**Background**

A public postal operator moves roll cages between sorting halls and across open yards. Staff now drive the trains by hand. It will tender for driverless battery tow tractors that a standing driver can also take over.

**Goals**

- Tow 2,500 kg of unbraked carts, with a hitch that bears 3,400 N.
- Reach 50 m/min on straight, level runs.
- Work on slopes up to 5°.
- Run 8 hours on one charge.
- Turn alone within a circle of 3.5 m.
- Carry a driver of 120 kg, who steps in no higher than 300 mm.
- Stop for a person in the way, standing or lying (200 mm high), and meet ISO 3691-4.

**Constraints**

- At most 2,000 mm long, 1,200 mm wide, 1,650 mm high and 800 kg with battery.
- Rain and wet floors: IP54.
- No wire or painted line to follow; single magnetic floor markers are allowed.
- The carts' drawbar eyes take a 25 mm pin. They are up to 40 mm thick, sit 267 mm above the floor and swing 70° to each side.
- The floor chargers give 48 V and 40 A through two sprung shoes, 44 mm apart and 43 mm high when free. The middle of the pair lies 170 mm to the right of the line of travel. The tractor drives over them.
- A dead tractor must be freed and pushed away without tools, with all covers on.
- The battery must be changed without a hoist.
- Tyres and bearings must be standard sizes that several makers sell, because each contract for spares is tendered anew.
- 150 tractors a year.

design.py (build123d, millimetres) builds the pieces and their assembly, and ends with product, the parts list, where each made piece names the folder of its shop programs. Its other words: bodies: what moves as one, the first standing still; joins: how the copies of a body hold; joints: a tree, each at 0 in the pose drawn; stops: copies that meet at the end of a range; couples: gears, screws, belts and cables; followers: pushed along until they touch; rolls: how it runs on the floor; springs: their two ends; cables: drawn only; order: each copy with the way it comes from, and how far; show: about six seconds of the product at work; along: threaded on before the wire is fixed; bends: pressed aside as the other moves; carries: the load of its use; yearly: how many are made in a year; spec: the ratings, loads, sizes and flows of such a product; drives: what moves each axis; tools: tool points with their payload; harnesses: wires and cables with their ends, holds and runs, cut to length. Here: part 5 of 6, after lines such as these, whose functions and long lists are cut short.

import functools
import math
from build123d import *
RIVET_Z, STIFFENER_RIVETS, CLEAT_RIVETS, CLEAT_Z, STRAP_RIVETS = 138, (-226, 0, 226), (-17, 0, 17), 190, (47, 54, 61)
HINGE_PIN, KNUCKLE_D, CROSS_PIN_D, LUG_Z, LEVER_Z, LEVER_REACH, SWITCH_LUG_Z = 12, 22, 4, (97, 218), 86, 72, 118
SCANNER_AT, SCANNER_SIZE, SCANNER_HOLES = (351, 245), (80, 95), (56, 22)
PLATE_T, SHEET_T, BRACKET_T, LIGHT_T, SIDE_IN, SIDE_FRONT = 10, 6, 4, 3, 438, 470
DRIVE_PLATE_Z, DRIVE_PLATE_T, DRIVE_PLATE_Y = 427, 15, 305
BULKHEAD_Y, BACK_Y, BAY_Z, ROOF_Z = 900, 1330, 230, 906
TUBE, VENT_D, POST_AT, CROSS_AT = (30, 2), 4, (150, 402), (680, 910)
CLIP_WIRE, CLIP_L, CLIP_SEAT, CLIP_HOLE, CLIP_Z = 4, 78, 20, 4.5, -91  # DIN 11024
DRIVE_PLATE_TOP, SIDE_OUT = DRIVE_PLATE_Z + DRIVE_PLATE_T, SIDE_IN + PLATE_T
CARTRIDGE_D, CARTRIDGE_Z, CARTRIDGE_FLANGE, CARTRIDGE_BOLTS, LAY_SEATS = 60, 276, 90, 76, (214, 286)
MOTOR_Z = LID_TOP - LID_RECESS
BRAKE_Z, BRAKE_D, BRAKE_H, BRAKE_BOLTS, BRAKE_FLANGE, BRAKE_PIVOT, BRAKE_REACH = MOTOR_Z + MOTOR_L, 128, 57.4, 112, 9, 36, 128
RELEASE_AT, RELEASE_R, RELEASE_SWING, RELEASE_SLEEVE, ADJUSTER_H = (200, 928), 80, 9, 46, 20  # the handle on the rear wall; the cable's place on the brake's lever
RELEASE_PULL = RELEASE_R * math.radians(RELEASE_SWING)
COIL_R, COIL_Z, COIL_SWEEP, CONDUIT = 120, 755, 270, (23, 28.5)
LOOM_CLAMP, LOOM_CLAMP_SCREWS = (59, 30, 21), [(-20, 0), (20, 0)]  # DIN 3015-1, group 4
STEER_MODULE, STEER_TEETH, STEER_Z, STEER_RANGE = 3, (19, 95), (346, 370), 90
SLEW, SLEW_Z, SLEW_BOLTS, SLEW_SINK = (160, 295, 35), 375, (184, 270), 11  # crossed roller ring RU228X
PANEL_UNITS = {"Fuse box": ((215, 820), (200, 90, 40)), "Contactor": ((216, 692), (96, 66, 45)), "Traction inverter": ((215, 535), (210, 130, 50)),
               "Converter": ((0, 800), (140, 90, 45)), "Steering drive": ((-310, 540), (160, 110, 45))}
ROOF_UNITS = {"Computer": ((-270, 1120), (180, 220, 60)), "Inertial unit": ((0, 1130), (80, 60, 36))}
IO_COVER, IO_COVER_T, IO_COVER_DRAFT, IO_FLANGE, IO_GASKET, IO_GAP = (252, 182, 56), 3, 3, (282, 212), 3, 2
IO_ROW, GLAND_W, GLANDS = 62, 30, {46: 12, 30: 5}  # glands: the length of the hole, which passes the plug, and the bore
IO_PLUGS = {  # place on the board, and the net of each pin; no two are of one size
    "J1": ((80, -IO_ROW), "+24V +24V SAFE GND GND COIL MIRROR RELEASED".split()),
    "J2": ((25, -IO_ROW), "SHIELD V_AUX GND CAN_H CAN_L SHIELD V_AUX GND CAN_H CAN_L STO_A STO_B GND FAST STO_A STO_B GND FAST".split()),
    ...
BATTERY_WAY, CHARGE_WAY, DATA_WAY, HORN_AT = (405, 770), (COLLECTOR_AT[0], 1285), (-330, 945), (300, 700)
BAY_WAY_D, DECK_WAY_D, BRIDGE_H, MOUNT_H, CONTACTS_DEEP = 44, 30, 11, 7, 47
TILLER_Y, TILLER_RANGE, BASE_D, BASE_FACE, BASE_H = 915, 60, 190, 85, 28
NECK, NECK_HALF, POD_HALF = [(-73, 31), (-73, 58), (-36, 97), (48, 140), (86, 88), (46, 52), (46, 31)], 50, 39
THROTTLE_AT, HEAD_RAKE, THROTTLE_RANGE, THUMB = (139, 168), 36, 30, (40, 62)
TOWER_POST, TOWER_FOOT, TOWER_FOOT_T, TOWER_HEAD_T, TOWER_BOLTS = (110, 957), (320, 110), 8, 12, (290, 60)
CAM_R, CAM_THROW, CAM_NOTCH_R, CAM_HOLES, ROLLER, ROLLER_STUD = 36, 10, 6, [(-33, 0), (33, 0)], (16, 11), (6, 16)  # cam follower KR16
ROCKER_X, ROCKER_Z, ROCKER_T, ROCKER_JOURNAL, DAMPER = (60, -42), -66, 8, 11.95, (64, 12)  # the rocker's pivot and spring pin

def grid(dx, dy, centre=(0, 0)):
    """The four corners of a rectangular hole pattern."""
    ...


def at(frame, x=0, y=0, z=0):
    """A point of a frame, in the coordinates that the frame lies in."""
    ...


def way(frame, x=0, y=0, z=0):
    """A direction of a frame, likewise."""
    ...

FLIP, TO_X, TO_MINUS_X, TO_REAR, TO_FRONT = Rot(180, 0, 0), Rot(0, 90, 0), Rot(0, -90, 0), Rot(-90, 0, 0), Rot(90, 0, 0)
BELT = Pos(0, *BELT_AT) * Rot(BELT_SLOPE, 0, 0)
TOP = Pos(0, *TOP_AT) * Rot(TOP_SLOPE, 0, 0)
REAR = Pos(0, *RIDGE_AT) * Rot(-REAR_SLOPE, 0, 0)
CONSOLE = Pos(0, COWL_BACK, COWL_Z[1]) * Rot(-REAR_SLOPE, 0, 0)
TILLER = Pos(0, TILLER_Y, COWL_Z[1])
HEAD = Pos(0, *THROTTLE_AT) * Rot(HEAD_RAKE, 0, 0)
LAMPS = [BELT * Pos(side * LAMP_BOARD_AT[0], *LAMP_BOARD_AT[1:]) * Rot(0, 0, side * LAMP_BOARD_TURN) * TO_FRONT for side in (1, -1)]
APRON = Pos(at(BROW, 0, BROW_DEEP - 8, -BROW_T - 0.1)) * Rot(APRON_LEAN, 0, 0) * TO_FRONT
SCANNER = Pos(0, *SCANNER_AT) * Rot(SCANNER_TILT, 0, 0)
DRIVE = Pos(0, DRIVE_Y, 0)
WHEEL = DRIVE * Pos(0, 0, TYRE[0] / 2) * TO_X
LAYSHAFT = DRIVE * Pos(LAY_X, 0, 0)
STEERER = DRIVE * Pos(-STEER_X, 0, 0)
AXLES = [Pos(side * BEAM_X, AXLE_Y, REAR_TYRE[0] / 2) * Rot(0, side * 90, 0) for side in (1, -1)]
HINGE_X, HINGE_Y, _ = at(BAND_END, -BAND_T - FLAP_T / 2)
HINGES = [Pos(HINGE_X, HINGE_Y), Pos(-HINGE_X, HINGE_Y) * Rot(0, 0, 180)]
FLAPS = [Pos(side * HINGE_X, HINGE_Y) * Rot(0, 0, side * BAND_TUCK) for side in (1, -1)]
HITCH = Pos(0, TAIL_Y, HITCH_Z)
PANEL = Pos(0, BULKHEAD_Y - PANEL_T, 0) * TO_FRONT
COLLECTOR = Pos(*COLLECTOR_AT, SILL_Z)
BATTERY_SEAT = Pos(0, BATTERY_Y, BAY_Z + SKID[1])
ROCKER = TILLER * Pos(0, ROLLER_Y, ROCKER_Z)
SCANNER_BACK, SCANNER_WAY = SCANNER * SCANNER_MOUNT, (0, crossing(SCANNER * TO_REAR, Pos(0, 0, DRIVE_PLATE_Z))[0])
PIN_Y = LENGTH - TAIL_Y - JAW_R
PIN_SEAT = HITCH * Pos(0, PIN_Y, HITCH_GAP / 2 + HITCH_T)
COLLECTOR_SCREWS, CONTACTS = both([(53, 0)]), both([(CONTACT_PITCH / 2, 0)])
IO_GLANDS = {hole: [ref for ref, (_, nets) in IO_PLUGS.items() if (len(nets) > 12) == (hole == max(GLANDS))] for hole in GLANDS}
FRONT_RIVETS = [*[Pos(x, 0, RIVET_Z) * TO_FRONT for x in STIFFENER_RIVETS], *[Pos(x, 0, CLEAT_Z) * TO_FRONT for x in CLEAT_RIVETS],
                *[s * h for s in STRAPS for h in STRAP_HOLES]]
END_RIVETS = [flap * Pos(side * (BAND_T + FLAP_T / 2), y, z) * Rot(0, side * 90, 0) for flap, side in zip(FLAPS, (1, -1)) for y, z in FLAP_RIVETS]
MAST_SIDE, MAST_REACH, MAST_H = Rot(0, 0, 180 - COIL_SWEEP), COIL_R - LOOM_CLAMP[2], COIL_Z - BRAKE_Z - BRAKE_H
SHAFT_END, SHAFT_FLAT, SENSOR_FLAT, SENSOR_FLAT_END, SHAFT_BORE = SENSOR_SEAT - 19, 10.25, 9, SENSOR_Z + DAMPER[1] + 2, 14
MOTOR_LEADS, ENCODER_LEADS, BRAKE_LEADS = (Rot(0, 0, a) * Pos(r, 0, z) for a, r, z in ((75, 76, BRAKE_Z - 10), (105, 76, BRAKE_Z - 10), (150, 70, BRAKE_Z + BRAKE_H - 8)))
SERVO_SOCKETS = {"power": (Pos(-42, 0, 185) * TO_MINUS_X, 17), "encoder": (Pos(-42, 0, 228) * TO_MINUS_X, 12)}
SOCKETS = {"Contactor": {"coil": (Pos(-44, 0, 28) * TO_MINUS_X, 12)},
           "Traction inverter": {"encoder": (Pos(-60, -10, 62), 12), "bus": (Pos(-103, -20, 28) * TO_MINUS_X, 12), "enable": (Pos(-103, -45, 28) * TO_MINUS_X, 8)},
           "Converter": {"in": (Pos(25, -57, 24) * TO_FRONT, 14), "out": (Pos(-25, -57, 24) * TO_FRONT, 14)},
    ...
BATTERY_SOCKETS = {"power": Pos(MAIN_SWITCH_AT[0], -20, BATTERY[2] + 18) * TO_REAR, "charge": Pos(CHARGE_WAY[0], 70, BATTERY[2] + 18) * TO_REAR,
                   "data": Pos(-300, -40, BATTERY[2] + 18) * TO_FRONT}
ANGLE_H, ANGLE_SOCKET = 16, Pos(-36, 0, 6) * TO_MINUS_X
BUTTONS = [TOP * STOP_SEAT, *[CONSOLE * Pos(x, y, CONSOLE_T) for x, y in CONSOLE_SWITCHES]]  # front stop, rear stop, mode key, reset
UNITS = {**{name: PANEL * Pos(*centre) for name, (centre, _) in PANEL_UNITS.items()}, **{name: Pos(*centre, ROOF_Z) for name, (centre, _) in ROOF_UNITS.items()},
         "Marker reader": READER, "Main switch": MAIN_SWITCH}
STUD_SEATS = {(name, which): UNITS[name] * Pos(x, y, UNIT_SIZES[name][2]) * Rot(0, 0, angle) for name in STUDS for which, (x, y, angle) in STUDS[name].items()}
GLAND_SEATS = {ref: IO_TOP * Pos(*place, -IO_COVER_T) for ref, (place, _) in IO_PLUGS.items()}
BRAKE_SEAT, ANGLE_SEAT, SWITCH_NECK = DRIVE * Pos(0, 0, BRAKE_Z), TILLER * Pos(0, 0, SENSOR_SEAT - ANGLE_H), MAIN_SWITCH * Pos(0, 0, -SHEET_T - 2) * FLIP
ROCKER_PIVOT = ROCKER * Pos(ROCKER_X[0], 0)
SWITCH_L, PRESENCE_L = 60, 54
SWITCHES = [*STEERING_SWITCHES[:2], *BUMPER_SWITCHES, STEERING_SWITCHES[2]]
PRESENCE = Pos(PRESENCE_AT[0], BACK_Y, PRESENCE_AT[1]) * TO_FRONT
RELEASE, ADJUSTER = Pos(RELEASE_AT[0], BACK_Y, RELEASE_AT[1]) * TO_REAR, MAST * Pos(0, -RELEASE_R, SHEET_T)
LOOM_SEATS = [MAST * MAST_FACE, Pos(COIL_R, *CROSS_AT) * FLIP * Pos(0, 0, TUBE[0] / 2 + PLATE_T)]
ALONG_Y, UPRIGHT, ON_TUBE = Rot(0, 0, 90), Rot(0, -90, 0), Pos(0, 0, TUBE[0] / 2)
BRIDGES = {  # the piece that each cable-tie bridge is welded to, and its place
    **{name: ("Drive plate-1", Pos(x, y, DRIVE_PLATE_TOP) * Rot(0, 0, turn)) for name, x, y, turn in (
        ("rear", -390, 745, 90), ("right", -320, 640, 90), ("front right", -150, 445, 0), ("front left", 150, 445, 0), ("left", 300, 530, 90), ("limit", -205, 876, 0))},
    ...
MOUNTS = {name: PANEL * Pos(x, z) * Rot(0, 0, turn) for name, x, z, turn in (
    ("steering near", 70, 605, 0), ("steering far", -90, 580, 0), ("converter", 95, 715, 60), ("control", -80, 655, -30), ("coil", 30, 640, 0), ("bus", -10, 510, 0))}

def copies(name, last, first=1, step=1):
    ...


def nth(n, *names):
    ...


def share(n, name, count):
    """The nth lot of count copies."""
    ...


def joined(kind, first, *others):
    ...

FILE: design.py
def hinge(name, on, moves, place, axis=(0, 0, 1), **more):
    return {"name": name, "type": "hinge", "on": on, "moves": moves, "at": at(place), "axis": axis, **more}


HANDS = {1: "left", 2: "right"}
BODIES = {
    "frame": ["Bulkhead-1"],
    "turret": [*nth(1, "Gear case", "Case cover", "Cover seal", "Drain seal", "Drain plug", "Wheel seal", "Cartridge", "Case lid", "Filler plug", "Traction motor",
                    "Brake", "Cable mast", "Ring gear", "Slewing inner ring", "Stop sleeve", "Stop screw", "Wheel shim", "Cover shim", "Cartridge shim", "Release adjuster"),
               *copies("Cover screw", 8), *copies("Wheel bearing cup", 2), *copies("Cartridge screw", 4), *copies("Pinion bearing cup", 2), *copies("Lid screw", 5),
               *copies("Motor screw", 4), *copies("Brake screw", 3), *copies("Ring screw", 5), *copies("Column screw", 7), *copies("Lid dowel", 2),
               *copies("Loom clamp", 2), *copies("Loom clamp screw", 2)],
    "drive wheel": [*nth(1, "Wheel shaft", "Crown wheel", "Crown key", "Wheel centre", "Wheel key", "Wheel nut", "Drive tyre band", "Drive tyre"),
                    *copies("Wheel bearing cone", 2)],
    "layshaft": [*nth(1, "Bevel pinion", "Pinion spacer", "Spur wheel", "Spur key", "Pinion nut"), *copies("Pinion bearing cone", 2)],
    "rotor": [*nth(1, "Traction rotor", "Motor pinion", "End washer", "End screw", "Brake disc"), *copies("Motor key", 2)],
    "steering pinion": [*nth(1, "Steering output", "Steering pinion", "Steering key", "Carrier bearing inner ring"), *nth(2, "End washer", "End screw")],
    **{f"{hand} wheel": [*nth(n, "Rear hub", "Hub seal", "Hub cap", "Rear tyre band", "Rear tyre"), *share(n, "Hub bearing cup", 2)] for n, hand in HANDS.items()},
    **{f"{hand} flap": [*nth(n, "Hinge knuckle", "Hinge flap", "Hinge pin", "Cross pin", "Bumper lever"), *share(n, "End rivet", 4)] for n, hand in HANDS.items()},
    "tiller": [*nth(1, "Tiller shaft", "Tiller shim", "Tiller arm", "Damper rotor", "Tiller nut", "Angle rotor", "Tiller neck", "Tiller pod", "Left grip", "Right grip",
                    "Horn button"),
               *copies("Tiller bearing inner ring", 2), *copies("Head screw", 3), *copies("Tiller key", 4)],
    "throttle": ["Throttle-1"], "hitch pin": ["Hitch pin-1"], "hitch clip": ["Hitch clip-1"],
    "front stop": ["Stop head-1"], "rear stop": ["Stop head-2"], "mode key": ["Mode key-1"], "reset": ["Reset head-1"],
    "main switch": ["Main switch handle-1"], "brake release": ["Brake lever-1"], "release handle": ["Release handle-1"],
    "rocker": nth(1, "Centring rocker", "Rocker bush", "Spring pin", "Roller stud", "Roller nut"), "roller": ["Cam roller-1"],
}

# Welds are MIG fillets, and TIG on the 2 mm sheet. Plastics are bonded with methacrylate, and to metal with polyurethane.
# Every screw in metal is set with thread locker. The gear case's lid lies on anaerobic flange sealant, over oil that reaches the spur wheel.
JOINS = [
    *[j for n in HANDS for j in joined("weld", f"Side plate-{n}",
                                       *nth(1, "Bulkhead", "Drive plate", "Bay floor", "Bay roof", "Rear wall", "Tail plate", "Platform", "Nose wall", "Belt rail",
                                            "Cross tube"),
                                       *nth(n, "Sill", "Switch lug", "Door frame"), *share(n, "Hinge lug", 2))],
    *joined("weld", "Bulkhead-1", "Drive plate-1", "Bay floor-1", "Bay roof-1"),
    *joined("weld", "Rear wall-1", "Bay floor-1", "Bay roof-1", "Platform-1", *copies("Axle beam", 2)),
    *joined("weld", "Tail plate-1", "Platform-1", *copies("Axle beam", 2)), *joined("weld", "Platform-1", *copies("Axle beam", 2)),
    *joined("weld", "Nose deck-1", "Nose wall-1", *copies("Apron bracket", 2), *copies("Slide keeper", 2)),
    *joined("weld", "Rear wall-1", "Collector shelf-1"), *joined("weld", "Cross tube-1", "Clamp pad-1"), *joined("weld", "Bay floor-1", *copies("Battery guide", 2)),
    *joined("weld", "Drive plate-1", *copies("Front post", 2)), *joined("weld", "Belt rail-1", "Belt-1", *copies("Front post", 2)),
    *joined("weld", "Belt-1", "Left lamp ledge-1", "Right lamp ledge-1"),
    *[[f"Tie bridge-{n}", host, "weld"] for n, (host, _) in enumerate(BRIDGES.values(), 1)],
    *joined("weld", "Hitch plate-1", *copies("Hitch jaw", 2)), *joined("weld", "Brow-1", *copies("Apron", 2)),
    *joined("weld", "Shell-1", *copies("Cheek", 2), *copies("Shell gusset", 2)),
    *joined("weld", "Tower foot-1", *copies("Tower post", 2)), *joined("weld", "Tower head-1", *copies("Tower post", 2)),
    *[j for n in HANDS for j in [
        *joined("weld", *nth(n, "Hinge knuckle", "Hinge flap")), *joined("weld", *nth(n, "Hinge pin", "Bumper lever")),
        *joined("press", *nth(n, "Cross pin", "Hinge knuckle", "Hinge pin")),
        *joined("press", *nth(n, "Rear hub", "Hub seal", "Hub cap", "Rear tyre band"), *share(n, "Hub bearing cup", 2)),
        *joined("press", f"Stub axle-{n}", *share(n, "Hub bearing cone", 2)),
        *joined("glue", *nth(n, "Lamp carrier", "Upper light bar", "Middle light bar", "Lower light bar")),
        *joined("glue", "Hood-1", f"Hood block-{n}"), *joined("glue", *nth(n, "Hood block", "Hood tab")), *joined("press", *nth(n, "Hood tab", "Hood insert")),
        *joined("glue", f"{HANDS[n].title()} door-1", f"Door seal-{n}", *share(n, "Door spacer", 4))]],
    *[[f"Hinge bush-{n}", f"Hinge lug-{n}", "press"] for n in range(1, 5)],
    *joined("press", "Gear case-1", "Wheel seal-1", *copies("Lid dowel", 2)), *joined("press", "Case cover-1", "Wheel bearing cup-2"),
    *joined("press", "Wheel shaft-1", "Crown wheel-1", *copies("Wheel bearing cone", 2)), *joined("press", "Wheel centre-1", "Drive tyre band-1"),
    *joined("press", "Cartridge-1", *copies("Pinion bearing cup", 2)), *joined("press", "Bevel pinion-1", "Spur wheel-1", *copies("Pinion bearing cone", 2)),
    *joined("press", "Tiller base-1", *copies("Tiller bearing outer ring", 2)), *joined("press", "Tiller shaft-1", *copies("Tiller bearing inner ring", 2)),
    *joined("press", "Centring rocker-1", "Spring pin-1", "Rocker bush-1"), *joined("press", "Sensor plate-1", "Spring pin-2"),
    *joined("press", "Steering pinion-1", "Carrier bearing inner ring-1"),
    *[[f"Terminal boot-{n}", f"{name}-1", "press"] for n, (name, _) in enumerate(STUD_SEATS, 1)],
    *joined("press", "Steering plate-1", *copies("Drive dowel", 2), *copies("Access plug", 6)),
    *joined("glue", "Belt-1", "Left lens-1", "Right lens-1", "Charge gauge-1", "Belt fascia-1", "Tongue seal-1"), *joined("glue", "Shell-1", "Badge pan-1"),
    *joined("glue", "Drive plate-1", "Deck seal-1"), *joined("glue", "IO cover-1", "IO gasket-1"), *joined("glue", "IO lid-1", "IO lid gasket-1"),
    *joined("crimp", "IO cover-1", *copies("IO lid nut", 4)),
    *joined("glue", "Hood-1", "Inset-1", "Cowl seal-1"), *joined("glue", "Inset-1", "Stop backing-1"), *joined("glue", "Console plate-1", "Cowl-1", "Antenna-1"),
    *joined("glue", "Display-1", "Display glass-1"), *joined("glue", "Belt rail-1", "Hood gasket-1"), *joined("glue", "Platform-1", "Mat-1"),
    *joined("glue", "Control panel-1", *copies("Tie mount", len(MOUNTS))),
]

JOINTS = [
    hinge("steering", "frame", "turret", DRIVE * Pos(0, 0, SLEW_Z), range=[-STEER_RANGE, STEER_RANGE]),
    hinge("traction", "turret", "drive wheel", WHEEL, (1, 0, 0)),
    hinge("layshaft", "turret", "layshaft", LAYSHAFT * Pos(0, 0, CARTRIDGE_Z)),
    hinge("rotor", "turret", "rotor", DRIVE * Pos(0, 0, MOTOR_Z)),
    hinge("steering pinion", "frame", "steering pinion", STEERER * Pos(0, 0, DRIVE_PLATE_Z)),
    *[hinge(f"{hand} wheel", "frame", f"{hand} wheel", AXLES[n - 1], (1, 0, 0)) for n, hand in HANDS.items()],
    *[hinge(f"{hand} bumper hinge", "frame", f"{hand} flap", HINGES[n - 1] * Pos(0, 0, RIVET_Z), (0, 0, 3 - 2 * n), range=[-10, 40], flexes="Bumper band-1")
      for n, hand in HANDS.items()],
    hinge("tiller", "frame", "tiller", TILLER, range=[-TILLER_RANGE, TILLER_RANGE]),
    hinge("rocker", "frame", "rocker", ROCKER_PIVOT, (0, 0, -1), range=[0, 10]),
    hinge("roller", "rocker", "roller", ROCKER * Pos(0, 0, ROCKER_T + ROLLER[1] / 2)),
    hinge("brake release", "turret", "brake release", BRAKE_SEAT * Pos(0, 0, BRAKE_PIVOT), (-1, 0, 0), range=[0, RELEASE_SWING], holds_by=nth(1, "Brake lever", "Brake")),
    {"name": "release handle", "type": "slide", "on": "frame", "moves": "release handle", "at": at(RELEASE), "axis": way(RELEASE, z=1), "range": [0, RELEASE_PULL],
     "holds_by": nth(1, "Release handle", "Release sleeve")},
    hinge("main switch", "frame", "main switch", SWITCH_NECK, (0, 1, 0), range=[0, 90]),
    hinge("throttle", "tiller", "throttle", TILLER * HEAD, (1, 0, 0), range=[-THROTTLE_RANGE, THROTTLE_RANGE]),
    hinge("mode key", "frame", "mode key", BUTTONS[2], way(BUTTONS[2], z=1), range=[-45, 45]),
    *[{"name": name, "type": "slide", "on": "frame", "moves": name, "at": at(place), "axis": way(place, z=-1), "range": [0, travel]}
      for name, place, travel in (("front stop", BUTTONS[0], 5), ("rear stop", BUTTONS[1], 5), ("reset", BUTTONS[3], 3))],
    {"name": "hitch pin", "type": "turn-slide", "on": "frame", "moves": "hitch pin", "at": at(HITCH, y=PIN_Y), "axis": [0, 0, 1],
     "range": {"slide": [0, 115], "turn": [-70, 70]}, "loose": True, "after": {"hitch clip": 60}},
    {"name": "hitch clip", "type": "slide", "on": "frame", "moves": "hitch clip", "at": at(PIN_SEAT, z=CLIP_Z), "axis": [-1, 0, 0], "range": [0, 60], "loose": True},
]


# ---------------------------------------------------------------- order of assembly

ABOVE, BELOW, AHEAD, BEHIND, LEFT, RIGHT = (0, 0, 1), (0, 0, -1), (0, -1, 0), (0, 1, 0), (1, 0, 0), (-1, 0, 0)
OUTBOARD, INBOARD = {1: LEFT, 2: RIGHT}, {1: RIGHT, 2: LEFT}


def put(what, side=None, travel=60):
    return {"put": [what] if isinstance(what, str) else what, **({"from": side, "travel": travel} if side else {})}


def led(what, *moves):
    """A step whose way in has corners; the moves run from the place outward."""
    return {**put(what), "path": moves}


def bridges_on(*hosts):
    return [put(f"Tie bridge-{n}", way(place, z=1), 30) for n, (on, place) in enumerate(BRIDGES.values(), 1) if on in hosts]


def aside(name, *steps):
    return {"group": name, "steps": list(steps)}


def rear_wheel_steps(n):
    out, inward, (cup_in, cup_out), (cone_in, cone_out) = OUTBOARD[n], INBOARD[n], share(n, "Hub bearing cup", 2), share(n, "Hub bearing cone", 2)
    return [aside(f"rear wheel {n}", put(f"Rear hub-{n}"), put(nth(n, "Rear tyre band", "Rear tyre"), out, 110), put(cup_in, inward), put(cone_in, inward),
                  put(f"Hub seal-{n}", inward), put(f"Stub axle-{n}", inward, 130), put(cup_out, out), put(cone_out, out), put(f"Hub washer-{n}", out),
                  put(f"Hub nut-{n}", out), put(f"Hub cap-{n}", out)),
            led(f"@rear wheel {n}", (7 * out[0], 0, 0), (0, 0, -230)), put(share(n, "Axle screw", 4), inward)]


def bumper_hinge_steps(n):
    low, high = share(n, "Hinge bush", 2)
    return [led(low, (0, 0, 12), (40 * OUTBOARD[n][0], 0, 0)), led(high, (0, 0, -12), (40 * OUTBOARD[n][0], 0, 0)),
            aside(f"flap {n}", put(f"Hinge knuckle-{n}"), put(f"Hinge flap-{n}", way(FLAPS[n - 1], y=-1))), put(f"@flap {n}", OUTBOARD[n]),
            aside(f"lever {n}", put(f"Hinge pin-{n}"), put(f"Bumper lever-{n}", BELOW)), put(f"@lever {n}", BELOW, 150),
            put(f"Cross pin-{n}", way(FLAPS[n - 1], OUTBOARD[n][0]))]


def lamp_steps(n):
    out, inward = way(LAMPS[n - 1], z=1), way(LAMPS[n - 1], z=-1)
    return [aside(f"lamp {n}", put(f"Lamp carrier-{n}"), put(nth(n, "Upper light bar", "Middle light bar", "Lower light bar"), out),
                  put(share(n, "Lamp spacer", 4), inward),
                  put(f"Lamp board-{n}", inward), put(share(n, "Lamp screw", 4), inward)),
            led(f"@lamp {n}", way(LAMPS[n - 1], z=-70), (0, 0, -250), (0, -400, 0)), put(share(n, "Carrier screw", 2), way(BELT, z=1))]


def switch_steps(n, switch, *onward):
    return [aside(f"switch {n}", put(switch), put(f"Switch nut-{2 * n}", BELOW)), put(f"@switch {n}", BELOW), led(f"Switch nut-{2 * n - 1}", (0, 0, 40), *onward)]


def button_steps(n, front, contacts):
    out, inward = way(BUTTONS[n - 1], z=1), way(BUTTONS[n - 1], z=-1)
    return [put(front, out), put(f"Button nut-{n}", inward, 30), put(contacts, inward, 30)]


ORDER = [
    *[aside(name, put(host), *bridges_on(host))
      for name, host in (("deck", "Drive plate-1"), ("back", "Rear wall-1"), ("roof", "Bay roof-1"), ("left side", "Side plate-1"), ("right side", "Side plate-2"))],
    put("Bulkhead-1"), *bridges_on("Bulkhead-1"), put("Bay floor-1", BEHIND), put(copies("Battery guide", 2), ABOVE), put("@deck", AHEAD), put("@back", BEHIND),
    put("Door frame-1", LEFT), put("@left side", LEFT), put(["Cross tube-1", "Door frame-2"], RIGHT), put("@right side", RIGHT), led("@roof", (0, -150, 0), (0, 0, 300)),
    put(copies("Axle beam", 2), BEHIND), put("Platform-1", ABOVE, 150), put("Tail plate-1", BEHIND), put("Nose wall-1", AHEAD), put("Nose deck-1", AHEAD, 200),
    put(copies("Apron bracket", 2), AHEAD, 200), put(copies("Front post", 2), ABOVE), put(["Collector shelf-1", *copies("Slide keeper", 2)], BELOW, 110),
    *bridges_on("Cross tube-1", "Nose wall-1", *copies("Front post", 2)), put("Clamp pad-1", BELOW),
    *[s for n in HANDS for s in (put([f"Sill-{n}", *share(n, "Hinge lug", 2)], OUTBOARD[n]), put(f"Switch lug-{n}", BELOW))],
    aside("belt", put("Belt rail-1"), put("Belt-1", way(BELT, z=-1)), put(["Left lamp ledge-1", "Right lamp ledge-1"], way(BELT, z=-1), 150)),
    led("@belt", way(BELT, z=5), way(BELT, y=-100), (0, 0, 400)),

    *rear_wheel_steps(1), *rear_wheel_steps(2),
    aside("hitch", put("Hitch plate-1"), put(copies("Hitch jaw", 2), BEHIND)), put("@hitch", BEHIND), put(copies("Hitch washer", 4), BEHIND),
    put(copies("Hitch bolt", 4), BEHIND),
    put("Hitch pin-1", ABOVE, 120), put("Hitch clip-1", RIGHT), put("Mat-1", ABOVE, 100),
    put("Antistatic strap-1", BEHIND), put(copies("Strap washer", 2), BEHIND), put(copies("Strap screw", 2), BEHIND),

    aside("IO cover", put("IO cover-1"), put("IO gasket-1", BEHIND), put(copies("IO lid nut", 4), AHEAD)),
    aside("panel", put("Control panel-1"), put([*nth(1, *PANEL_UNITS), *copies("Board spacer", 6), *copies("Tie mount", len(MOUNTS))], AHEAD),
          put(copies("Unit screw", 20), AHEAD), put("IO board-1", AHEAD), put(copies("Board screw", 6), AHEAD), put("@IO cover", AHEAD),
          put(copies("IO cover screw", 8), AHEAD)),
    led("@panel", (0, -10, 0), (42, 0, 0), (0, 0, 600)), led(copies("Panel screw", 6), (0, -120, 0), (42, 0, 0), (0, 0, 600)),
    led(nth(1, *ROOF_UNITS), (0, 0, 30), (0, -100, 0), (0, 0, 300)), led(copies("Unit screw", 28, 21), (0, 0, 90), (0, -100, 0), (0, 0, 300)),
    put(copies("Reader bracket", 2), BELOW, 130), put(copies("Reader screw", 4), BELOW, 130), put("Marker reader-1", BELOW), put(copies("Unit screw", 32, 29), BELOW),
    led("Main switch-1", (0, -150, 0), (0, 0, -200), (300, 0, 0)), led(copies("Unit screw", 36, 33), (0, -150, 0), (0, 0, -200), (300, 0, 0)),
    put("Main switch handle-1", BEHIND), put("Deck seal-1", BELOW, 30),
    aside("presence", put("Presence sensor-1"), put("Presence nut-2", BEHIND)), put("@presence", BEHIND), led("Presence nut-1", (0, -70, 0), (0, -130, 60), (0, 0, 300)),
    put(nth(1, "Release sleeve", "Release handle"), BEHIND), led("Release nut-1", (0, -70, 0), (0, -130, 60), (0, 0, 300)),
    aside("scanner", put("Scanner hanger-1"), put("Scanner-1", AHEAD), put(copies("Scanner screw", 4), way(SCANNER_BACK, z=1))), put("@scanner", AHEAD, 200),
    put(copies("Hanger screw", 2), BELOW, 30),
    *[s for n in HANDS for s in switch_steps(n + 2, f"Safety switch-{n}", (60 * INBOARD[n][0], 0, 0), (0, 0, -200))],

    # Cups go into their housings and cones onto their shafts before the two meet, so no roller bears a pressing force.
    aside("pinion shaft", put("Bevel pinion-1"), put("Pinion bearing cone-1", ABOVE, 130), put("Pinion spacer-1", ABOVE, 110)),
    aside("pinion", put("Cartridge-1"), put("Pinion bearing cup-1", BELOW), put("Pinion bearing cup-2", ABOVE), put("@pinion shaft", BELOW, 130),
          put("Pinion bearing cone-2", ABOVE), put("Spur key-1", LEFT), put("Spur wheel-1", ABOVE), put("Pinion nut-1", ABOVE)),
    aside("wheel shaft", put("Wheel shaft-1"), put("Crown key-1", BELOW), put("Crown wheel-1", LEFT, 80), put("Wheel bearing cone-1", RIGHT, 120),
          put("Wheel bearing cone-2", LEFT)),
    aside("cover", put("Case cover-1"), put("Wheel bearing cup-2", RIGHT), put("Cover shim-1", RIGHT), put("Cover seal-1", RIGHT),
          put("Drain seal-1", LEFT), put("Drain plug-1", LEFT)),
    aside("drive wheel", put("Wheel centre-1"), put(["Drive tyre band-1", "Drive tyre-1"], RIGHT, 140)),
    aside("steering", put("Steering plate-1"), put(copies("Drive dowel", 2), ABOVE), put(["Slewing outer ring-1", "Slewing inner ring-1"], BELOW),
          put(copies("Flange screw", 11), BELOW), put(["Steering gearmotor-1", "Steering output-1"], ABOVE), put(copies("Reducer screw", 4), ABOVE),
          led("Steering key-1", (6, 0, 0), (0, 0, -60)), put(copies("Stop sleeve", 3, 2), BELOW), put(copies("Stop screw", 3, 2), BELOW),
          *[s for n in HANDS for s in switch_steps(n, f"Proximity switch-{n}")], *switch_steps(5, "Safety switch-3")),
    aside("column", put("Case lid-1"), put("Ring gear-1", ABOVE), put("Stop sleeve-1", ABOVE), put("Stop screw-1", ABOVE), put("@steering", ABOVE),
          put(copies("Ring screw", 5), ABOVE, 110)),
    aside("steering pinion", put("Steering pinion-1"), put(nth(1, "Carrier bearing outer ring", "Carrier bearing inner ring"), BELOW)),
    aside("drive", put("Gear case-1"), put(copies("Lid dowel", 2), ABOVE), put("Wheel shim-1", LEFT, 140), put("Wheel bearing cup-1", LEFT, 140),
          put("Cartridge shim-1", ABOVE), put("@pinion", ABOVE, 150), put(copies("Cartridge screw", 4), ABOVE, 70),
          put("@wheel shaft", LEFT, 230), put("@cover", LEFT), put(copies("Cover screw", 8), LEFT), put("Wheel seal-1", RIGHT, 100),
          put("Wheel key-1", BELOW), put("@drive wheel", RIGHT, 180), put("Wheel nut-1", RIGHT),
          put("@column", ABOVE), put([*copies("Column screw", 7), *copies("Lid screw", 5), "Filler plug-1"], ABOVE, 130), put(copies("Access plug", 6), ABOVE),
          put("@steering pinion", BELOW, 100), put("End washer-2", BELOW), put("End screw-2", BELOW, 80),
          put(copies("Carrier post", 2), BELOW), put("Pinion carrier-1", BELOW), put(copies("Post screw", 2), BELOW, 110)),
    led("@drive", (0, 0, -100), (0, 22, 0), (0, 0, -400)), put(copies("Drive screw", 6), BELOW),
    aside("motor", put(["Traction motor-1", "Traction rotor-1"]), put(copies("Motor key", 2), LEFT, 20), put("Motor pinion-1", BELOW), put("End washer-1", BELOW),
          put("End screw-1", BELOW)),
    aside("mast", put("Cable mast-1"), put("Release adjuster-1", ABOVE)),
    *[led(what, (0, 0, rise), (0, -110, 0), (0, 0, 600)) for what, rise in (
        ("@motor", 180), (copies("Motor screw", 4), 240), (nth(1, "Brake", "Brake disc", "Brake lever"), 50), ("@mast", 20), (copies("Brake screw", 3), 180))],
    *[aside(f"clamp cap {n}", put(f"Loom clamp-{2 * n}"), put(share(n, "Loom clamp screw", 2), way(seat, z=1))) for n, seat in enumerate(LOOM_SEATS, 1)],
    *[step for lower, upper in (("Loom clamp-1", "Loom clamp-3"), ("@clamp cap 1", "@clamp cap 2"))
      for step in (led(lower, (0, 31, 0), (0, 0, 500)), led(upper, (0, 0, -31), (0, -110, 0), (0, 0, 400)))],
    put("Horn-1", ABOVE), put("Horn screw-1", ABOVE),

    aside("collector", put("Collector block-1"), put(copies("Charging contact", 2), BELOW), put(copies("Contact sleeve", 2), ABOVE),
          put(copies("Contact washer", 2), ABOVE), put(copies("Contact bolt", 2), ABOVE)),
    put("@collector", BELOW), put(copies("Collector washer", 2), BELOW), put(copies("Collector screw", 2), BELOW),
    led(copies("Battery skid", 2), (0, 0, 30), (900, 0, 0)), put(copies("Skid screw", 6), ABOVE),
    led("Power grommet-1", (0, 100, 0), (100, 0, 0)), put(["Power grommet-2", "Data grommet-1"], ABOVE, 100), put("Roof grommet-1", ABOVE),
    led(copies("Deck grommet", 3), (0, 0, 60), (0, -350, 0)),
    *lamp_steps(1), *lamp_steps(2), put("Left lens-1", way(LAMPS[0], z=1)), put("Right lens-1", way(LAMPS[1], z=1)),
    put(nth(1, "Charge gauge", "Low gauge bar", "Half gauge bar", "Full gauge bar"), way(BELT, y=1), 120),
    put(["Belt fascia-1", "Tongue seal-1"], way(BELT, y=-1)),

    aside("tower", put("Tower foot-1"), put(copies("Tower post", 2), ABOVE), put("Tower head-1", ABOVE), *bridges_on("Tower post-1")),
    aside("tiller", put([*nth(1, "Tiller neck", "Tiller pod", "Left grip", "Right grip", "Throttle", "Horn button"), *copies("Tiller key", 4)]),
          put("Tiller shaft-1", BELOW), put(copies("Head screw", 3), BELOW)),
    aside("rocker", put("Centring rocker-1"), put(["Spring pin-1", "Rocker bush-1"], BELOW), put(["Roller stud-1", "Cam roller-1"], ABOVE), put("Roller nut-1", BELOW)),
    aside("anchor", put("Sensor plate-1"), put(["Spring pin-2", "Rocker post-1"], ABOVE), put(["Damper-1", "Damper rotor-1"], ABOVE), put(copies("Damper screw", 2), ABOVE),
          put("Centring spring-1", ABOVE), put("@rocker", ABOVE), put("Rocker washer-1", ABOVE), put("Rocker screw-1", ABOVE)),
    aside("helm", put("@tower"), put("Cowl-1", ABOVE, 200), put("Tiller base-1", ABOVE), put(copies("Base screw", 4), BELOW),
          put(nth(1, "Tiller bearing outer ring", "Tiller bearing inner ring"), ABOVE), put(nth(2, "Tiller bearing outer ring", "Tiller bearing inner ring"), BELOW),
          put("@tiller", ABOVE, 130),
          *[led(what, (0, 0, -200), (0, -400, 0)) for what in ("Tiller shim-1", "Tiller arm-1", "Tiller nut-1", copies("Tiller pillar", 2), "@anchor",
                                                               copies("Pillar screw", 2), ["Angle sensor-1", "Angle rotor-1"], copies("Sensor screw", 2))],
          put("Console plate-1", way(CONSOLE, z=1)), put("Antenna-1", way(CONSOLE, z=1)), put("Antenna nut-1", way(CONSOLE, z=-1)),
          *button_steps(2, ["Stop body-2", "Stop head-2"], "Stop contacts-2"), *button_steps(3, ["Key switch-1", "Mode key-1"], "Key contacts-1"),
          *button_steps(4, ["Reset body-1", "Reset head-1"], "Reset contacts-1")),
    put("@helm", ABOVE, 200), led(copies("Tower screw", 4), (0, 0, -300), (0, 150, 0), (700, 0, 0)),
    put(["Display-1", "Display glass-1"], way(CONSOLE, z=1)), put(copies("Display screw", 4), way(CONSOLE, z=1)),
    put("Battery-1", LEFT, 850),
    *[s for n in HANDS for s in (led(f"Battery clamp-{n}", (0, 0, 30), (100 * OUTBOARD[n][0], 0, 0)), put(share(n, "Battery screw", 2), OUTBOARD[n], 100),
                                 led(share(3 - n, "Clamp screw", 2), (0, 0, 40), (100 * OUTBOARD[n][0], 0, 0)))],
    put([*copies("Large gland", len(IO_GLANDS[max(GLANDS)])), *copies("Small gland", len(IO_GLANDS[GLAND_W])), *copies("Terminal boot", len(STUD_SEATS))], AHEAD, 30),
    aside("IO lid", put("IO lid-1"), put("IO lid gasket-1", BEHIND)),
    *[led(what, (0, -20, 0), (-400, 0, 0)) for what in ("@IO lid", copies("IO lid screw", 4))],

    aside("shell", put("Shell-1"), put([*copies("Cheek", 2), *copies("Shell gusset", 2)], BEHIND), put("Badge pan-1", BEHIND)),
    put("@shell", AHEAD, 1100), *[put(f"Shell screw-{n}", OUTBOARD[n]) for n in HANDS],
    put(copies("Gusset screw", 4), BELOW, 380),
    aside("apron", put("Brow-1"), put(copies("Apron", 2), BELOW)), put("@apron", AHEAD, 200), put(copies("Apron screw", 4), way(APRON, z=1)),
    *bumper_hinge_steps(1), *bumper_hinge_steps(2),
    aside("band", put("Bumper band-1"), put(["Bumper stiffener-1", "Stay cleat-1", *copies("Corner strap", 2)], BEHIND),
          *[put(f"Front rivet-{n}", way(place, z=1), 20) for n, place in enumerate(FRONT_RIVETS, 1)]),
    put(copies("Slide bar", 2), AHEAD, 200), put("@band", BELOW, 200) | {"aside": dict.fromkeys(copies("Slide bar", 2), (0, 30, 0))}, put(copies("Slide rivet", 2), ABOVE, 90),
    *[put(share(n, "End rivet", 4), way(END_RIVETS[4 * n - 1], z=1), 20) for n in HANDS],
    put("Hood gasket-1", ABOVE),
    *[aside(f"tab {n}", put(f"Hood tab-{n}"), put(f"Hood insert-{n}", way(BELT, y=-1))) for n in HANDS],
    aside("hood", put("Hood-1"), put("Inset-1", way(TOP, z=1)), put(["Stop backing-1", "Cowl seal-1", *copies("Hood block", 2)], BELOW),
          *[put(f"@tab {n}", way(BELT, z=-1)) for n in HANDS], *button_steps(1, ["Stop body-1", "Stop head-1"], "Stop contacts-1")),
    put("@hood", ABOVE, 600), put(copies("Hood washer", 4), way(REAR, z=1)), put(copies("Hood screw", 4), way(REAR, z=1)),
    put(copies("Rail screw", 2), way(BELT, y=-1), 80),
    *[s for n, hand in HANDS.items() for s in (aside(f"door {n}", put(f"{hand.title()} door-1"), put([f"Door seal-{n}", *share(n, "Door spacer", 4)], INBOARD[n])),
                                               put(f"@door {n}", OUTBOARD[n]), put(share(n, "Door screw", 4), OUTBOARD[n]))],
]


# ---------------------------------------------------------------- wiring

def end(on, by, mouth, **more):
    return {"on": on, "by": by, "at": at(mouth), "out": way(mouth, z=1), "row": way(mouth, 1), **more}


def socket(name, which, by):
    return end(f"{name}-1", by, UNITS[name] * SOCKETS[name][which][0])


def stud(name, which):
    seat = STUD_SEATS[name, which]
    return {"on": f"{name}-1", "by": "ring M6", "at": at(seat, z=4), "out": way(seat, 1), "row": AHEAD}


def terminals(on, button):
    """The four screw terminals on the back of a switch's two contact blocks."""
    return end(on, "ferrule", button * Pos(0, 0, -CONTACTS_DEEP) * FLIP, pins={str(n): at(button, *p, -CONTACTS_DEEP) for n, p in enumerate(grid(10, 26), 1)})


def io_plug(ref):
    return {"board": "IO board-1", "ref": ref}


def gland(ref):
    """The hold in the IO cover over this plug."""
    size, refs = next((size, refs) for size, refs in zip(("Large", "Small"), IO_GLANDS.values()) if ref in refs)
    return {"by": f"{size} gland-{refs.index(ref) + 1}", "at": at(GLAND_SEATS[ref], z=IO_COVER_T / 2), "along": AHEAD, "after": "Small gland-1"}


def tie(on, place, along):
    return {"tie": on, "at": place, "along": along}


def bridge(name, bundle):
    place = BRIDGES[name][1]
    return tie(f"Tie bridge-{list(BRIDGES).index(name) + 1}", at(place, z=BRIDGE_H + bundle / 2), way(place, 1))


def mount(name, bundle):
    return tie(f"Tie mount-{list(MOUNTS).index(name) + 1}", at(MOUNTS[name], z=MOUNT_H + bundle / 2), way(MOUNTS[name], 1))


def loom_clamp(n):
    seat = LOOM_SEATS[n - 1]
    return {"by": f"Loom clamp-{2 * n - 1}", "at": at(seat, z=LOOM_CLAMP[2]), "along": way(seat, y=1)}


def harness(name, after, ends, holds, runs, wires=(), cables=()):
    return {"name": name, "after": after, "ends": ends, "holds": holds, "runs": runs, "wires": list(wires), "cables": list(cables)}


def patch(name, after, kind, d, first, last, run, amps=0.2, **holds):
    """A ready-made cable between two units."""
    return harness(name, after, {"a": first, "b": last}, holds, [["a", *run, "b"]], cables=[{"kind": kind, "d": d, "from": "a", "to": "b", "amps": amps}])


def link(name, net, first, last, length, wire, amps):
    """One wire down the control panel, from stud to stud."""
    return harness(name, "IO cover screw-8", {"a": stud(*first), "b": stud(*last)}, {}, [["a", length, "b"]], [[net, "a.1", "b.1", wire, amps]])


def io_cable(kind, ref, first, to, cores, amps):
    """A cable from pins of an IO plug, counted from first; cores are the far pin and the colour."""
    return {"kind": kind, "from": "io", "to": to, "cores": [[IO_PLUGS[ref][1][pin - 1], str(pin), str(far), colour, amps]
                                                            for pin, (far, colour) in enumerate(cores, first)]}


def straight(nets, amps, cores):
    """Cores from pin to like pin."""
    return [[net, str(pin), str(pin), colour, amps] for net, (pin, colour) in zip(nets, cores)]


def wrapped(*via):
    return {"via": list(via), "cover": "spiral"}


PAIR, SENSOR, FOUR = [(1, "brown"), (2, "blue")], [(1, "brown"), (3, "blue"), (4, "black")], [(1, "brown"), (2, "white"), (3, "blue"), (4, "black")]
TWO_CHANNELS = [(1, "brown"), (3, "blue"), (2, "white"), (4, "black")]  # IEC 60947-5-2
CAN = [(1, "grey"), (2, "red"), (3, "black"), (4, "white"), (5, "blue")]  # CiA 303; pin 1 is the screen's drain wire
SCANNER_CORES = list(enumerate("brown blue white black yellow green pink grey".split(), 1))
IO_TAIL = 34  # from a plug of the IO board to its gland
PHASES = {"U": "brown", "V": "black", "W": "grey"}
COIL = [at(DRIVE * MAST_SIDE * Rot(0, 0, COIL_SWEEP * k / 6), -COIL_R, 0, COIL_Z + (loom_clamp(2)["at"][2] - COIL_Z) * k / 6) for k in range(1, 6)]
TILLER_PLUG = Pos(TUBE[0] / 2 + 6 - TOWER_POST[0], TOWER_POST[1], 1005)
HOOD_PLUG = Pos(-90, CROSS_AT[0] - TUBE[0] / 2 - 8, CROSS_AT[1] + 5) * TO_X

# Supply rails
#   48 V  battery, 50 A: main switch, then fuse box. 80 A and 15 A fuses go through the contactor to the inverter (45 A) and the steering drive (10 A),
#         10 A to the converter. With the main switch off, nothing draws from the pack and no stud on the control panel is live.
#   24 V  converter, 5.6 A: IO board, where 3 A fuses feed V_PC, V_AUX and the safety relays, and 1 A feeds V_SENSE. 5 V and 3.3 V are made on the board.
#   SAFE  24 V behind both safety relays: contactor coil and brake. Their third poles give the drives STO_A and STO_B.
# Stopping
#   The key, either stop button, the scanner or the bumper drops the relays, and they stay down until reset is pressed; the controller may restart after the scanner only.
#   In manual, holding reset bridges scanner and bumper, never the stop buttons, and pulls FAST low: the drives then allow 0.3 m/s, to back away.
#   The controller only listens to these sensors, through resistors of its own, and cannot hold a relay in.
#   FAST frees full speed and chooses the scanner's long field, 1.8 m. It is fed by the straight-ahead safety switch, so no controller fault gives it on a curve.
#   The tilted plane meets a lying body, 200 high, from there to 0.83 m; the train stops from 0.93 m/s in 0.65 m, with the scanner's and the brake's delay, on a sliding tyre.
#   SLOW chooses the wide field, for every steering angle. It and WARN mean 0.3 m/s, from which the train stops in 80 mm, within the bumper's stroke.
#   To push a dead tractor, the handle on the rear wall holds the brake off; the brake's microswitch then breaks both stop chains, so it cannot drive.
# Loads and sensors
#   Traction motor and its encoder: inverter; brake and its microswitch: J3; all by the Turret loom. Steering motor and its encoder: steering drive, by their two cables.
#   J1 supply, contactor coil and mirror contact. J2 CAN and enable to both drives. J4 lamps and front stop. J5 bumper, limit and straight-ahead switches, horn.
#   J6 rear stop, key, reset, tiller head, tiller angle and rider sensor. J7 computer. J8 scanner. Gyro, display, gauge, antenna, marker reader and battery data: computer.
HARNESSES = [
    link("Traction feed", "TRACTION", ("Fuse box", "traction+"), ("Contactor", "1"), 65, "16 mm2 silicone red", 45),
    link("Traction plus", "TRACTION_ON", ("Contactor", "2"), ("Traction inverter", "B+"), 78, "16 mm2 silicone red", 45),
    link("Traction minus", "B-", ("Fuse box", "traction-"), ("Traction inverter", "B-"), 200, "16 mm2 silicone black", 45),
    link("Steering feed", "STEERING", ("Fuse box", "steering+"), ("Contactor", "3"), 65, "2.5 mm2 flex red", 10),
    harness("Steering supply", "IO cover screw-8",
            {"plus": stud("Contactor", "4"), "minus": stud("Fuse box", "steering-"), "drive": socket("Steering drive", "supply", "M17 3")},
            {"t1": mount("steering near", 6), "t2": mount("steering far", 6)},
            [["plus", 175, "t1", 170, "t2", 100, "drive"], ["minus", 250, at(PANEL, 160, 745, 62), at(PANEL, 115, 670, 70), "t1"]],
            [["STEERING_ON", "plus.1", "drive.1", "2.5 mm2 flex red", 10], ["B-", "minus.1", "drive.2", "2.5 mm2 flex black", 10]]),
    harness("Converter supply", "IO cover screw-8",
            {"plus": stud("Fuse box", "converter+"), "minus": stud("Fuse box", "converter-"), "in": socket("Converter", "in", "M12 power 2")},
            {"t": mount("converter", 5)}, [["plus", 100, "t", 120, at(PANEL, 55, 668, 20), "in"], ["minus", 110, "t"]],
            [["CONTROL", "plus.1", "in.1", "1.5 mm2 flex red", 3], ["B-", "minus.1", "in.2", "1.5 mm2 flex black", 3]]),
    harness("Control supply", "IO cover screw-8", {"io": io_plug("J1"), "out": socket("Converter", "out", "M12 power 4"), "coil": socket("Contactor", "coil", "M12 4")},
            {"g": gland("J1"), "t1": mount("control", 7), "t2": mount("coil", 4.5)},
            [["io", IO_TAIL, "g"], wrapped("g", 165, at(PANEL, -145, 680, 90), "t1"), ["t1", 85, "out"], ["t1", 120, "t2", 125, "coil"]],
            [*[["+24V", f"io.{n}", f"out.{n}", "0.75 mm2 red", 2.8] for n in (1, 2)], *[["GND", f"io.{n + 1}", f"out.{n}", "0.75 mm2 black", 2.8] for n in (3, 4)],
             ["SAFE", "io.3", "coil.1", "0.5 mm2 orange", 0.4], ["COIL", "io.6", "coil.3", "0.5 mm2 blue", 0.4],
             ["MIRROR", "io.7", "coil.2", "0.5 mm2 white", 0.03], ["RELEASED", "io.8", "coil.4", "0.5 mm2 grey", 0.03]]),
    harness("Drive bus", "IO cover screw-8",
            {"io": io_plug("J2"), "traction": socket("Traction inverter", "bus", "M12 5"), "steering": socket("Steering drive", "bus", "M12 5"),
             "traction enable": socket("Traction inverter", "enable", "M8 4"), "steering enable": socket("Steering drive", "enable", "M8 4")},
            {"g": gland("J2"), "t": mount("bus", 9)},
            [["io", IO_TAIL, "g", 370, at(PANEL, -180, 630, 110), at(PANEL, -120, 530, 55), "t", 88, "traction"], ["t", 100, "traction enable"],
             ["g", 250, at(PANEL, -255, 630, 165), "steering"], ["g", 205, at(PANEL, -240, 630, 135), "steering enable"]],
            cables=[*[io_cable("5x0.34 screened cable", "J2", pin, to, CAN, 0.2) for pin, to in ((1, "traction"), (6, "steering"))],
                    *[io_cable("4x0.25 cable", "J2", pin, f"{to} enable", FOUR, 0.02) for pin, to in ((11, "traction"), (15, "steering"))]]),
    harness("Main lead", "Unit screw-36",
            {"from+": stud("Main switch", "out+"), "from-": stud("Main switch", "out-"), "plus": stud("Fuse box", "in+"), "minus": stud("Fuse box", "in-")},
            {"roof": bridge("main", 15), "t": bridge("battery", 15)},
            [["from+", 165, "roof", 315, (BATTERY_WAY[0], BULKHEAD_Y + PLATE_T, BATTERY_WAY[1]), "t", 200, (390, 815, 815), "plus"], ["from-", 175, "roof"],
             ["t", 180, (380, 815, 785), "minus"]],
            [["B+", "from+.1", "plus.1", "16 mm2 silicone red", 50], ["B-", "from-.1", "minus.1", "16 mm2 silicone black", 50]]),
    harness("Battery lead", "Battery-1",
            {"pack": end("Battery-1", "SB175", BATTERY_SEAT * BATTERY_SOCKETS["power"]), "plus": stud("Main switch", "in+"), "minus": stud("Main switch", "in-")},
            {}, [["pack", 155, "plus"], ["pack", 155, "minus"]],
            [["PACK-", "pack.1", "minus.1", "16 mm2 silicone black", 50], ["PACK+", "pack.2", "plus.1", "16 mm2 silicone red", 50]]),
    harness("Charge lead", "Collector screw-2",
            {"pack": end("Battery-1", "SB50", BATTERY_SEAT * BATTERY_SOCKETS["charge"]),
             **{name: {"on": f"Contact bolt-{n}", "by": "ring M8", "at": at(COLLECTOR, *CONTACTS[n - 1], 2), "out": (0, -0.7, 0.7), "row": ABOVE}
                for n, name in ((1, "plus"), (2, "minus"))}},
            {"y": {"at": (*CHARGE_WAY, BAY_Z - 40), "along": ABOVE}, "t1": bridge("charge low", 12), "t2": bridge("charge high", 12)},
            [["plus", 92, "y"], ["minus", 92, "y"], wrapped("y", 170, "t1", 235, "t2", 255, "pack")],
            [["CHARGE+", "plus.1", "pack.1", "10 mm2 silicone red", 40], ["CHARGE-", "minus.1", "pack.2", "10 mm2 silicone black", 40]]),
    harness("Turret loom", "Loom clamp-3",
            {"motor": end("Traction motor-1", "lead", DRIVE * MOTOR_LEADS * ALONG_Y), "encoder": end("Traction motor-1", "lead", DRIVE * ENCODER_LEADS),
             "brake": end("Brake-1", "lead", DRIVE * BRAKE_LEADS), "feedback": socket("Traction inverter", "encoder", "M12 4"), "io": io_plug("J3"),
             **{phase: stud("Traction inverter", phase) for phase in PHASES}},
            {"mast": loom_clamp(1), "tube": loom_clamp(2), "t": bridge("brake", 6), "y": {"at": (175, 785, 720), "along": BELOW}, "g": gland("J3")},
            [wrapped("motor", 262, at(DRIVE, 60, 92, 685), "mast"), ["encoder", 262, at(DRIVE, 25, 112, 630), "mast"], ["brake", 245, at(DRIVE, 20, 55, 685), "mast"],
             {"via": ["mast", 590, *COIL, "tube"], "cover": f"conduit {CONDUIT[0]}"},
             wrapped("tube", 220, "y"), ["tube", 255, (40, 755, 890), "t", 225, "g", IO_TAIL, "io"],
             ["y", 155, "U"], ["y", 150, "V"], ["y", 150, "W"], ["y", 230, (165, 750, 580), "feedback"]],
            [[phase, f"motor.{n}", f"{phase}.1", f"16 mm2 silicone {colour}", 50] for n, (phase, colour) in enumerate(PHASES.items(), 1)],
            [io_cable("4x0.5 robot cable", "J3", 1, "brake", FOUR, 1.25),
             {"kind": "4x0.25 screened robot cable", "from": "encoder", "to": "feedback", "cores": straight(("ENCODER+", "ENCODER-", "SINE", "COSINE"), 0.05, TWO_CHANNELS)}]),
    patch("Steering motor cable", "Drive screw-6", "4x1.5 screened cable", 8.5, socket("Steering drive", "motor", "M17 4"),
          end("Steering gearmotor-1", "M17 4", STEERER * Pos(0, 0, DRIVE_PLATE_Z) * SERVO_SOCKETS["power"][0]), [205], 10),
    patch("Steering encoder cable", "Drive screw-6", "4x0.25 screened cable", 5.3, socket("Steering drive", "encoder", "M12 4"),
          end("Steering gearmotor-1", "M12 4", STEERER * Pos(0, 0, DRIVE_PLATE_Z) * SERVO_SOCKETS["encoder"][0]), [220]),
    harness("Chassis loom", "Horn screw-1",
            {"io": io_plug("J5"), "horn": end("Horn-1", "spade 6.3", Pos(*HORN_AT, DRIVE_PLATE_TOP) * Pos(0, -30, 62) * TO_REAR, pitch=12),
             **{f"s{n}": end(switch, "M12 4", place * Pos(0, 0, face + SWITCH_L))
                for n, (switch, (place, face, _, _)) in enumerate(zip(copies("Proximity switch", 2) + copies("Safety switch", 3), SWITCHES), 1)}},
            {"g": gland("J5"), "t1": bridge("rear", 14.5), "t2": bridge("right", 14.5), "t3": bridge("front right", 13), "t4": bridge("front left", 11),
             "t5": bridge("left", 11), "t0": bridge("side", 15.5), "t6": bridge("limit", 4.5)},
            [["io", IO_TAIL, "g"], wrapped("g", 210, (-380, 785, 670), "t0", 205, "t1", 135, "t2", 295, "t3", 310, "t4", 200, "t5"), ["t5", 330, (255, 735, 500), "horn"],
             ["t0", 315, (-340, 850, 462), "t6", 250, (-35, 850, 530), "s1"], ["t3", 200, (-35, 475, 530), "s2"], ["t5", 245, (225, 645, 535), "s5"],
             *[[hold, 420, (side * 370, HINGE_Y, 485), (side * (HINGE_X - LEVER_REACH), HINGE_Y, DRIVE_PLATE_TOP), to]
               for hold, side, to in (("t5", 1, "s3"), ("t2", -1, "s4"))]],
            cables=[*[io_cable("4x0.25 cable", "J5", pin, to, TWO_CHANNELS, 0.03) for pin, to in ((1, "s3"), (5, "s4"), (17, "s5"))],
                    *[io_cable("3x0.25 cable", "J5", pin, to, SENSOR, 0.02) for pin, to in ((9, "s1"), (12, "s2"))], io_cable("2x0.5 cable", "J5", 15, "horn", PAIR, 1)]),
    harness("Scanner cable", "Horn screw-1", {"io": io_plug("J8"), "scanner": end("Scanner-1", "M12 8", SCANNER * Pos(0, 0, SCANNER_SIZE[1] + 12))},
            {"g": gland("J8"), "t1": bridge("scanner side", 6.5), "t2": bridge("scanner post", 6.5)},
            [["io", IO_TAIL, "g", 240, "t1", 425, "t2", 305, (-20, 350, 500), (*SCANNER_WAY, DRIVE_PLATE_TOP), "scanner"]],
            cables=[io_cable("8x0.14 screened cable", "J8", 1, "scanner", SCANNER_CORES, 0.25)]),
    harness("Front loom", "Right lens-1",
            {"io": io_plug("J4"), "stop": end("Cross tube-1", "M12 4", HOOD_PLUG * FLIP, mates="Hood lead.plug"),
             **{hand: {"board": f"Lamp board-{n}", "ref": "J1"} for n, hand in HANDS.items()}},
            {"g": gland("J4"), "tube": bridge("lamps", 9), "p1": bridge("post 1", 3.2), "p2": bridge("post 2", 5)},
            [["io", IO_TAIL, "g"], wrapped("g", 195, "tube", 310, (-215, 470, 855), "p2"), ["tube", 230, "right"], ["p2", 310, "p1", 225, (270, 505, 855), "left"],
             ["tube", 185, (-235, 630, 895), "stop"]],
            [wire for pin, hand in ((1, "left"), (3, "right")) for wire in (["V_AUX>+24V", f"io.{pin}", f"{hand}.1", "AWG22 red", 0.06],
                                                                            [f"{IO_PLUGS['J4'][1][pin]}>GND", f"io.{pin + 1}", f"{hand}.2", "AWG22 green", 0.06])],
            [io_cable("4x0.34 cable", "J4", 5, "stop", FOUR, 0.03)]),
    harness("Hood lead", "@hood", {"stop": terminals("Stop contacts-1", BUTTONS[0]), "plug": end("Cross tube-1", "M12 4", HOOD_PLUG, mates="Front loom.stop")},
            {}, [["stop", 400, (70, 540, 935), "plug"]], cables=[{"kind": "4x0.34 cable", "from": "stop", "to": "plug", "cores": straight(IO_PLUGS["J4"][1][4:8], 0.03, FOUR)}]),
    harness("Tiller lead", "Sensor screw-2",
            {"head": end("Tiller neck-1", "lead", TILLER * Pos(0, 0, NECK[0][1] + 8) * FLIP),
             "plug": end("Tower post-2", "M8 4", TILLER_PLUG, mates="Console loom.head", fitted_in_place=True)},
            {"t": tie("Tower post-2", at(TILLER_PLUG, -3, 0, 65), ABOVE)}, [["plug", 35, "t", 295, (-45, 935, 1090), at(TILLER, z=SHAFT_END), "head"]],
            cables=[{"kind": "4x0.25 screened robot cable", "from": "head", "to": "plug", "cores": straight(IO_PLUGS["J6"][1][8:12], 0.1, TWO_CHANNELS)}]),
    harness("Console loom", "Tower screw-4",
            {"io": io_plug("J6"), "stop": terminals("Stop contacts-2", BUTTONS[1]), "key": terminals("Key contacts-1", BUTTONS[2]),
             "reset": terminals("Reset contacts-1", BUTTONS[3]), "head": end("Tower post-2", "M8 4", TILLER_PLUG * FLIP, mates="Tiller lead.plug"),
             "angle": end("Angle sensor-1", "M8 4", ANGLE_SEAT * ANGLE_SOCKET, keyed="green marker ring"),
             "rider": end("Presence sensor-1", "M12 4", PRESENCE * Pos(0, 0, PRESENCE_L - 8), keyed="white marker ring")},
            {"g": gland("J6"), "roof": bridge("roof", 16), "t": bridge("presence", 4.5), "p1": bridge("stop", 5.4),
             "p2": tie("Tower post-2", (-TOWER_POST[0], TOWER_POST[1] + TUBE[0] / 2 + 8, 1030), ABOVE)},
            [["io", IO_TAIL, "g"], wrapped("g", 290, (-270, 785, 860), "roof", 170, "p2"), ["roof", 240, (-130, 1050, 915), "t", 110, "rider"],
             ["roof", 190, (-135, 1000, 935), "head"], ["p2", 245, (-140, 985, 1075), (-155, 935, 1130), "angle"],
             ["p2", 220, "key"], ["p2", 225, "reset"], ["p2", 265, "p1", 190, "stop"]],
            cables=[*[io_cable("4x0.34 cable", "J6", pin, to, FOUR, 0.06) for pin, to in ((1, "stop"), (5, "key"), (17, "reset"))],
                    io_cable("4x0.25 screened cable", "J6", 9, "head", TWO_CHANNELS, 0.1), io_cable("4x0.14 screened cable", "J6", 13, "angle", TWO_CHANNELS, 0.02),
                    io_cable("3x0.25 cable", "J6", 21, "rider", SENSOR, 0.03)]),
    harness("Computer cable", "Unit screw-28", {"io": io_plug("J7"), "computer": socket("Computer", "bus", "M12 5") | {"keyed": "violet marker ring"}},
            {"g": gland("J7")}, [["io", IO_TAIL, "g", 345, (-335, 785, 870), "computer"]], cables=[io_cable("5x0.34 screened cable", "J7", 1, "computer", CAN, 1.9)]),
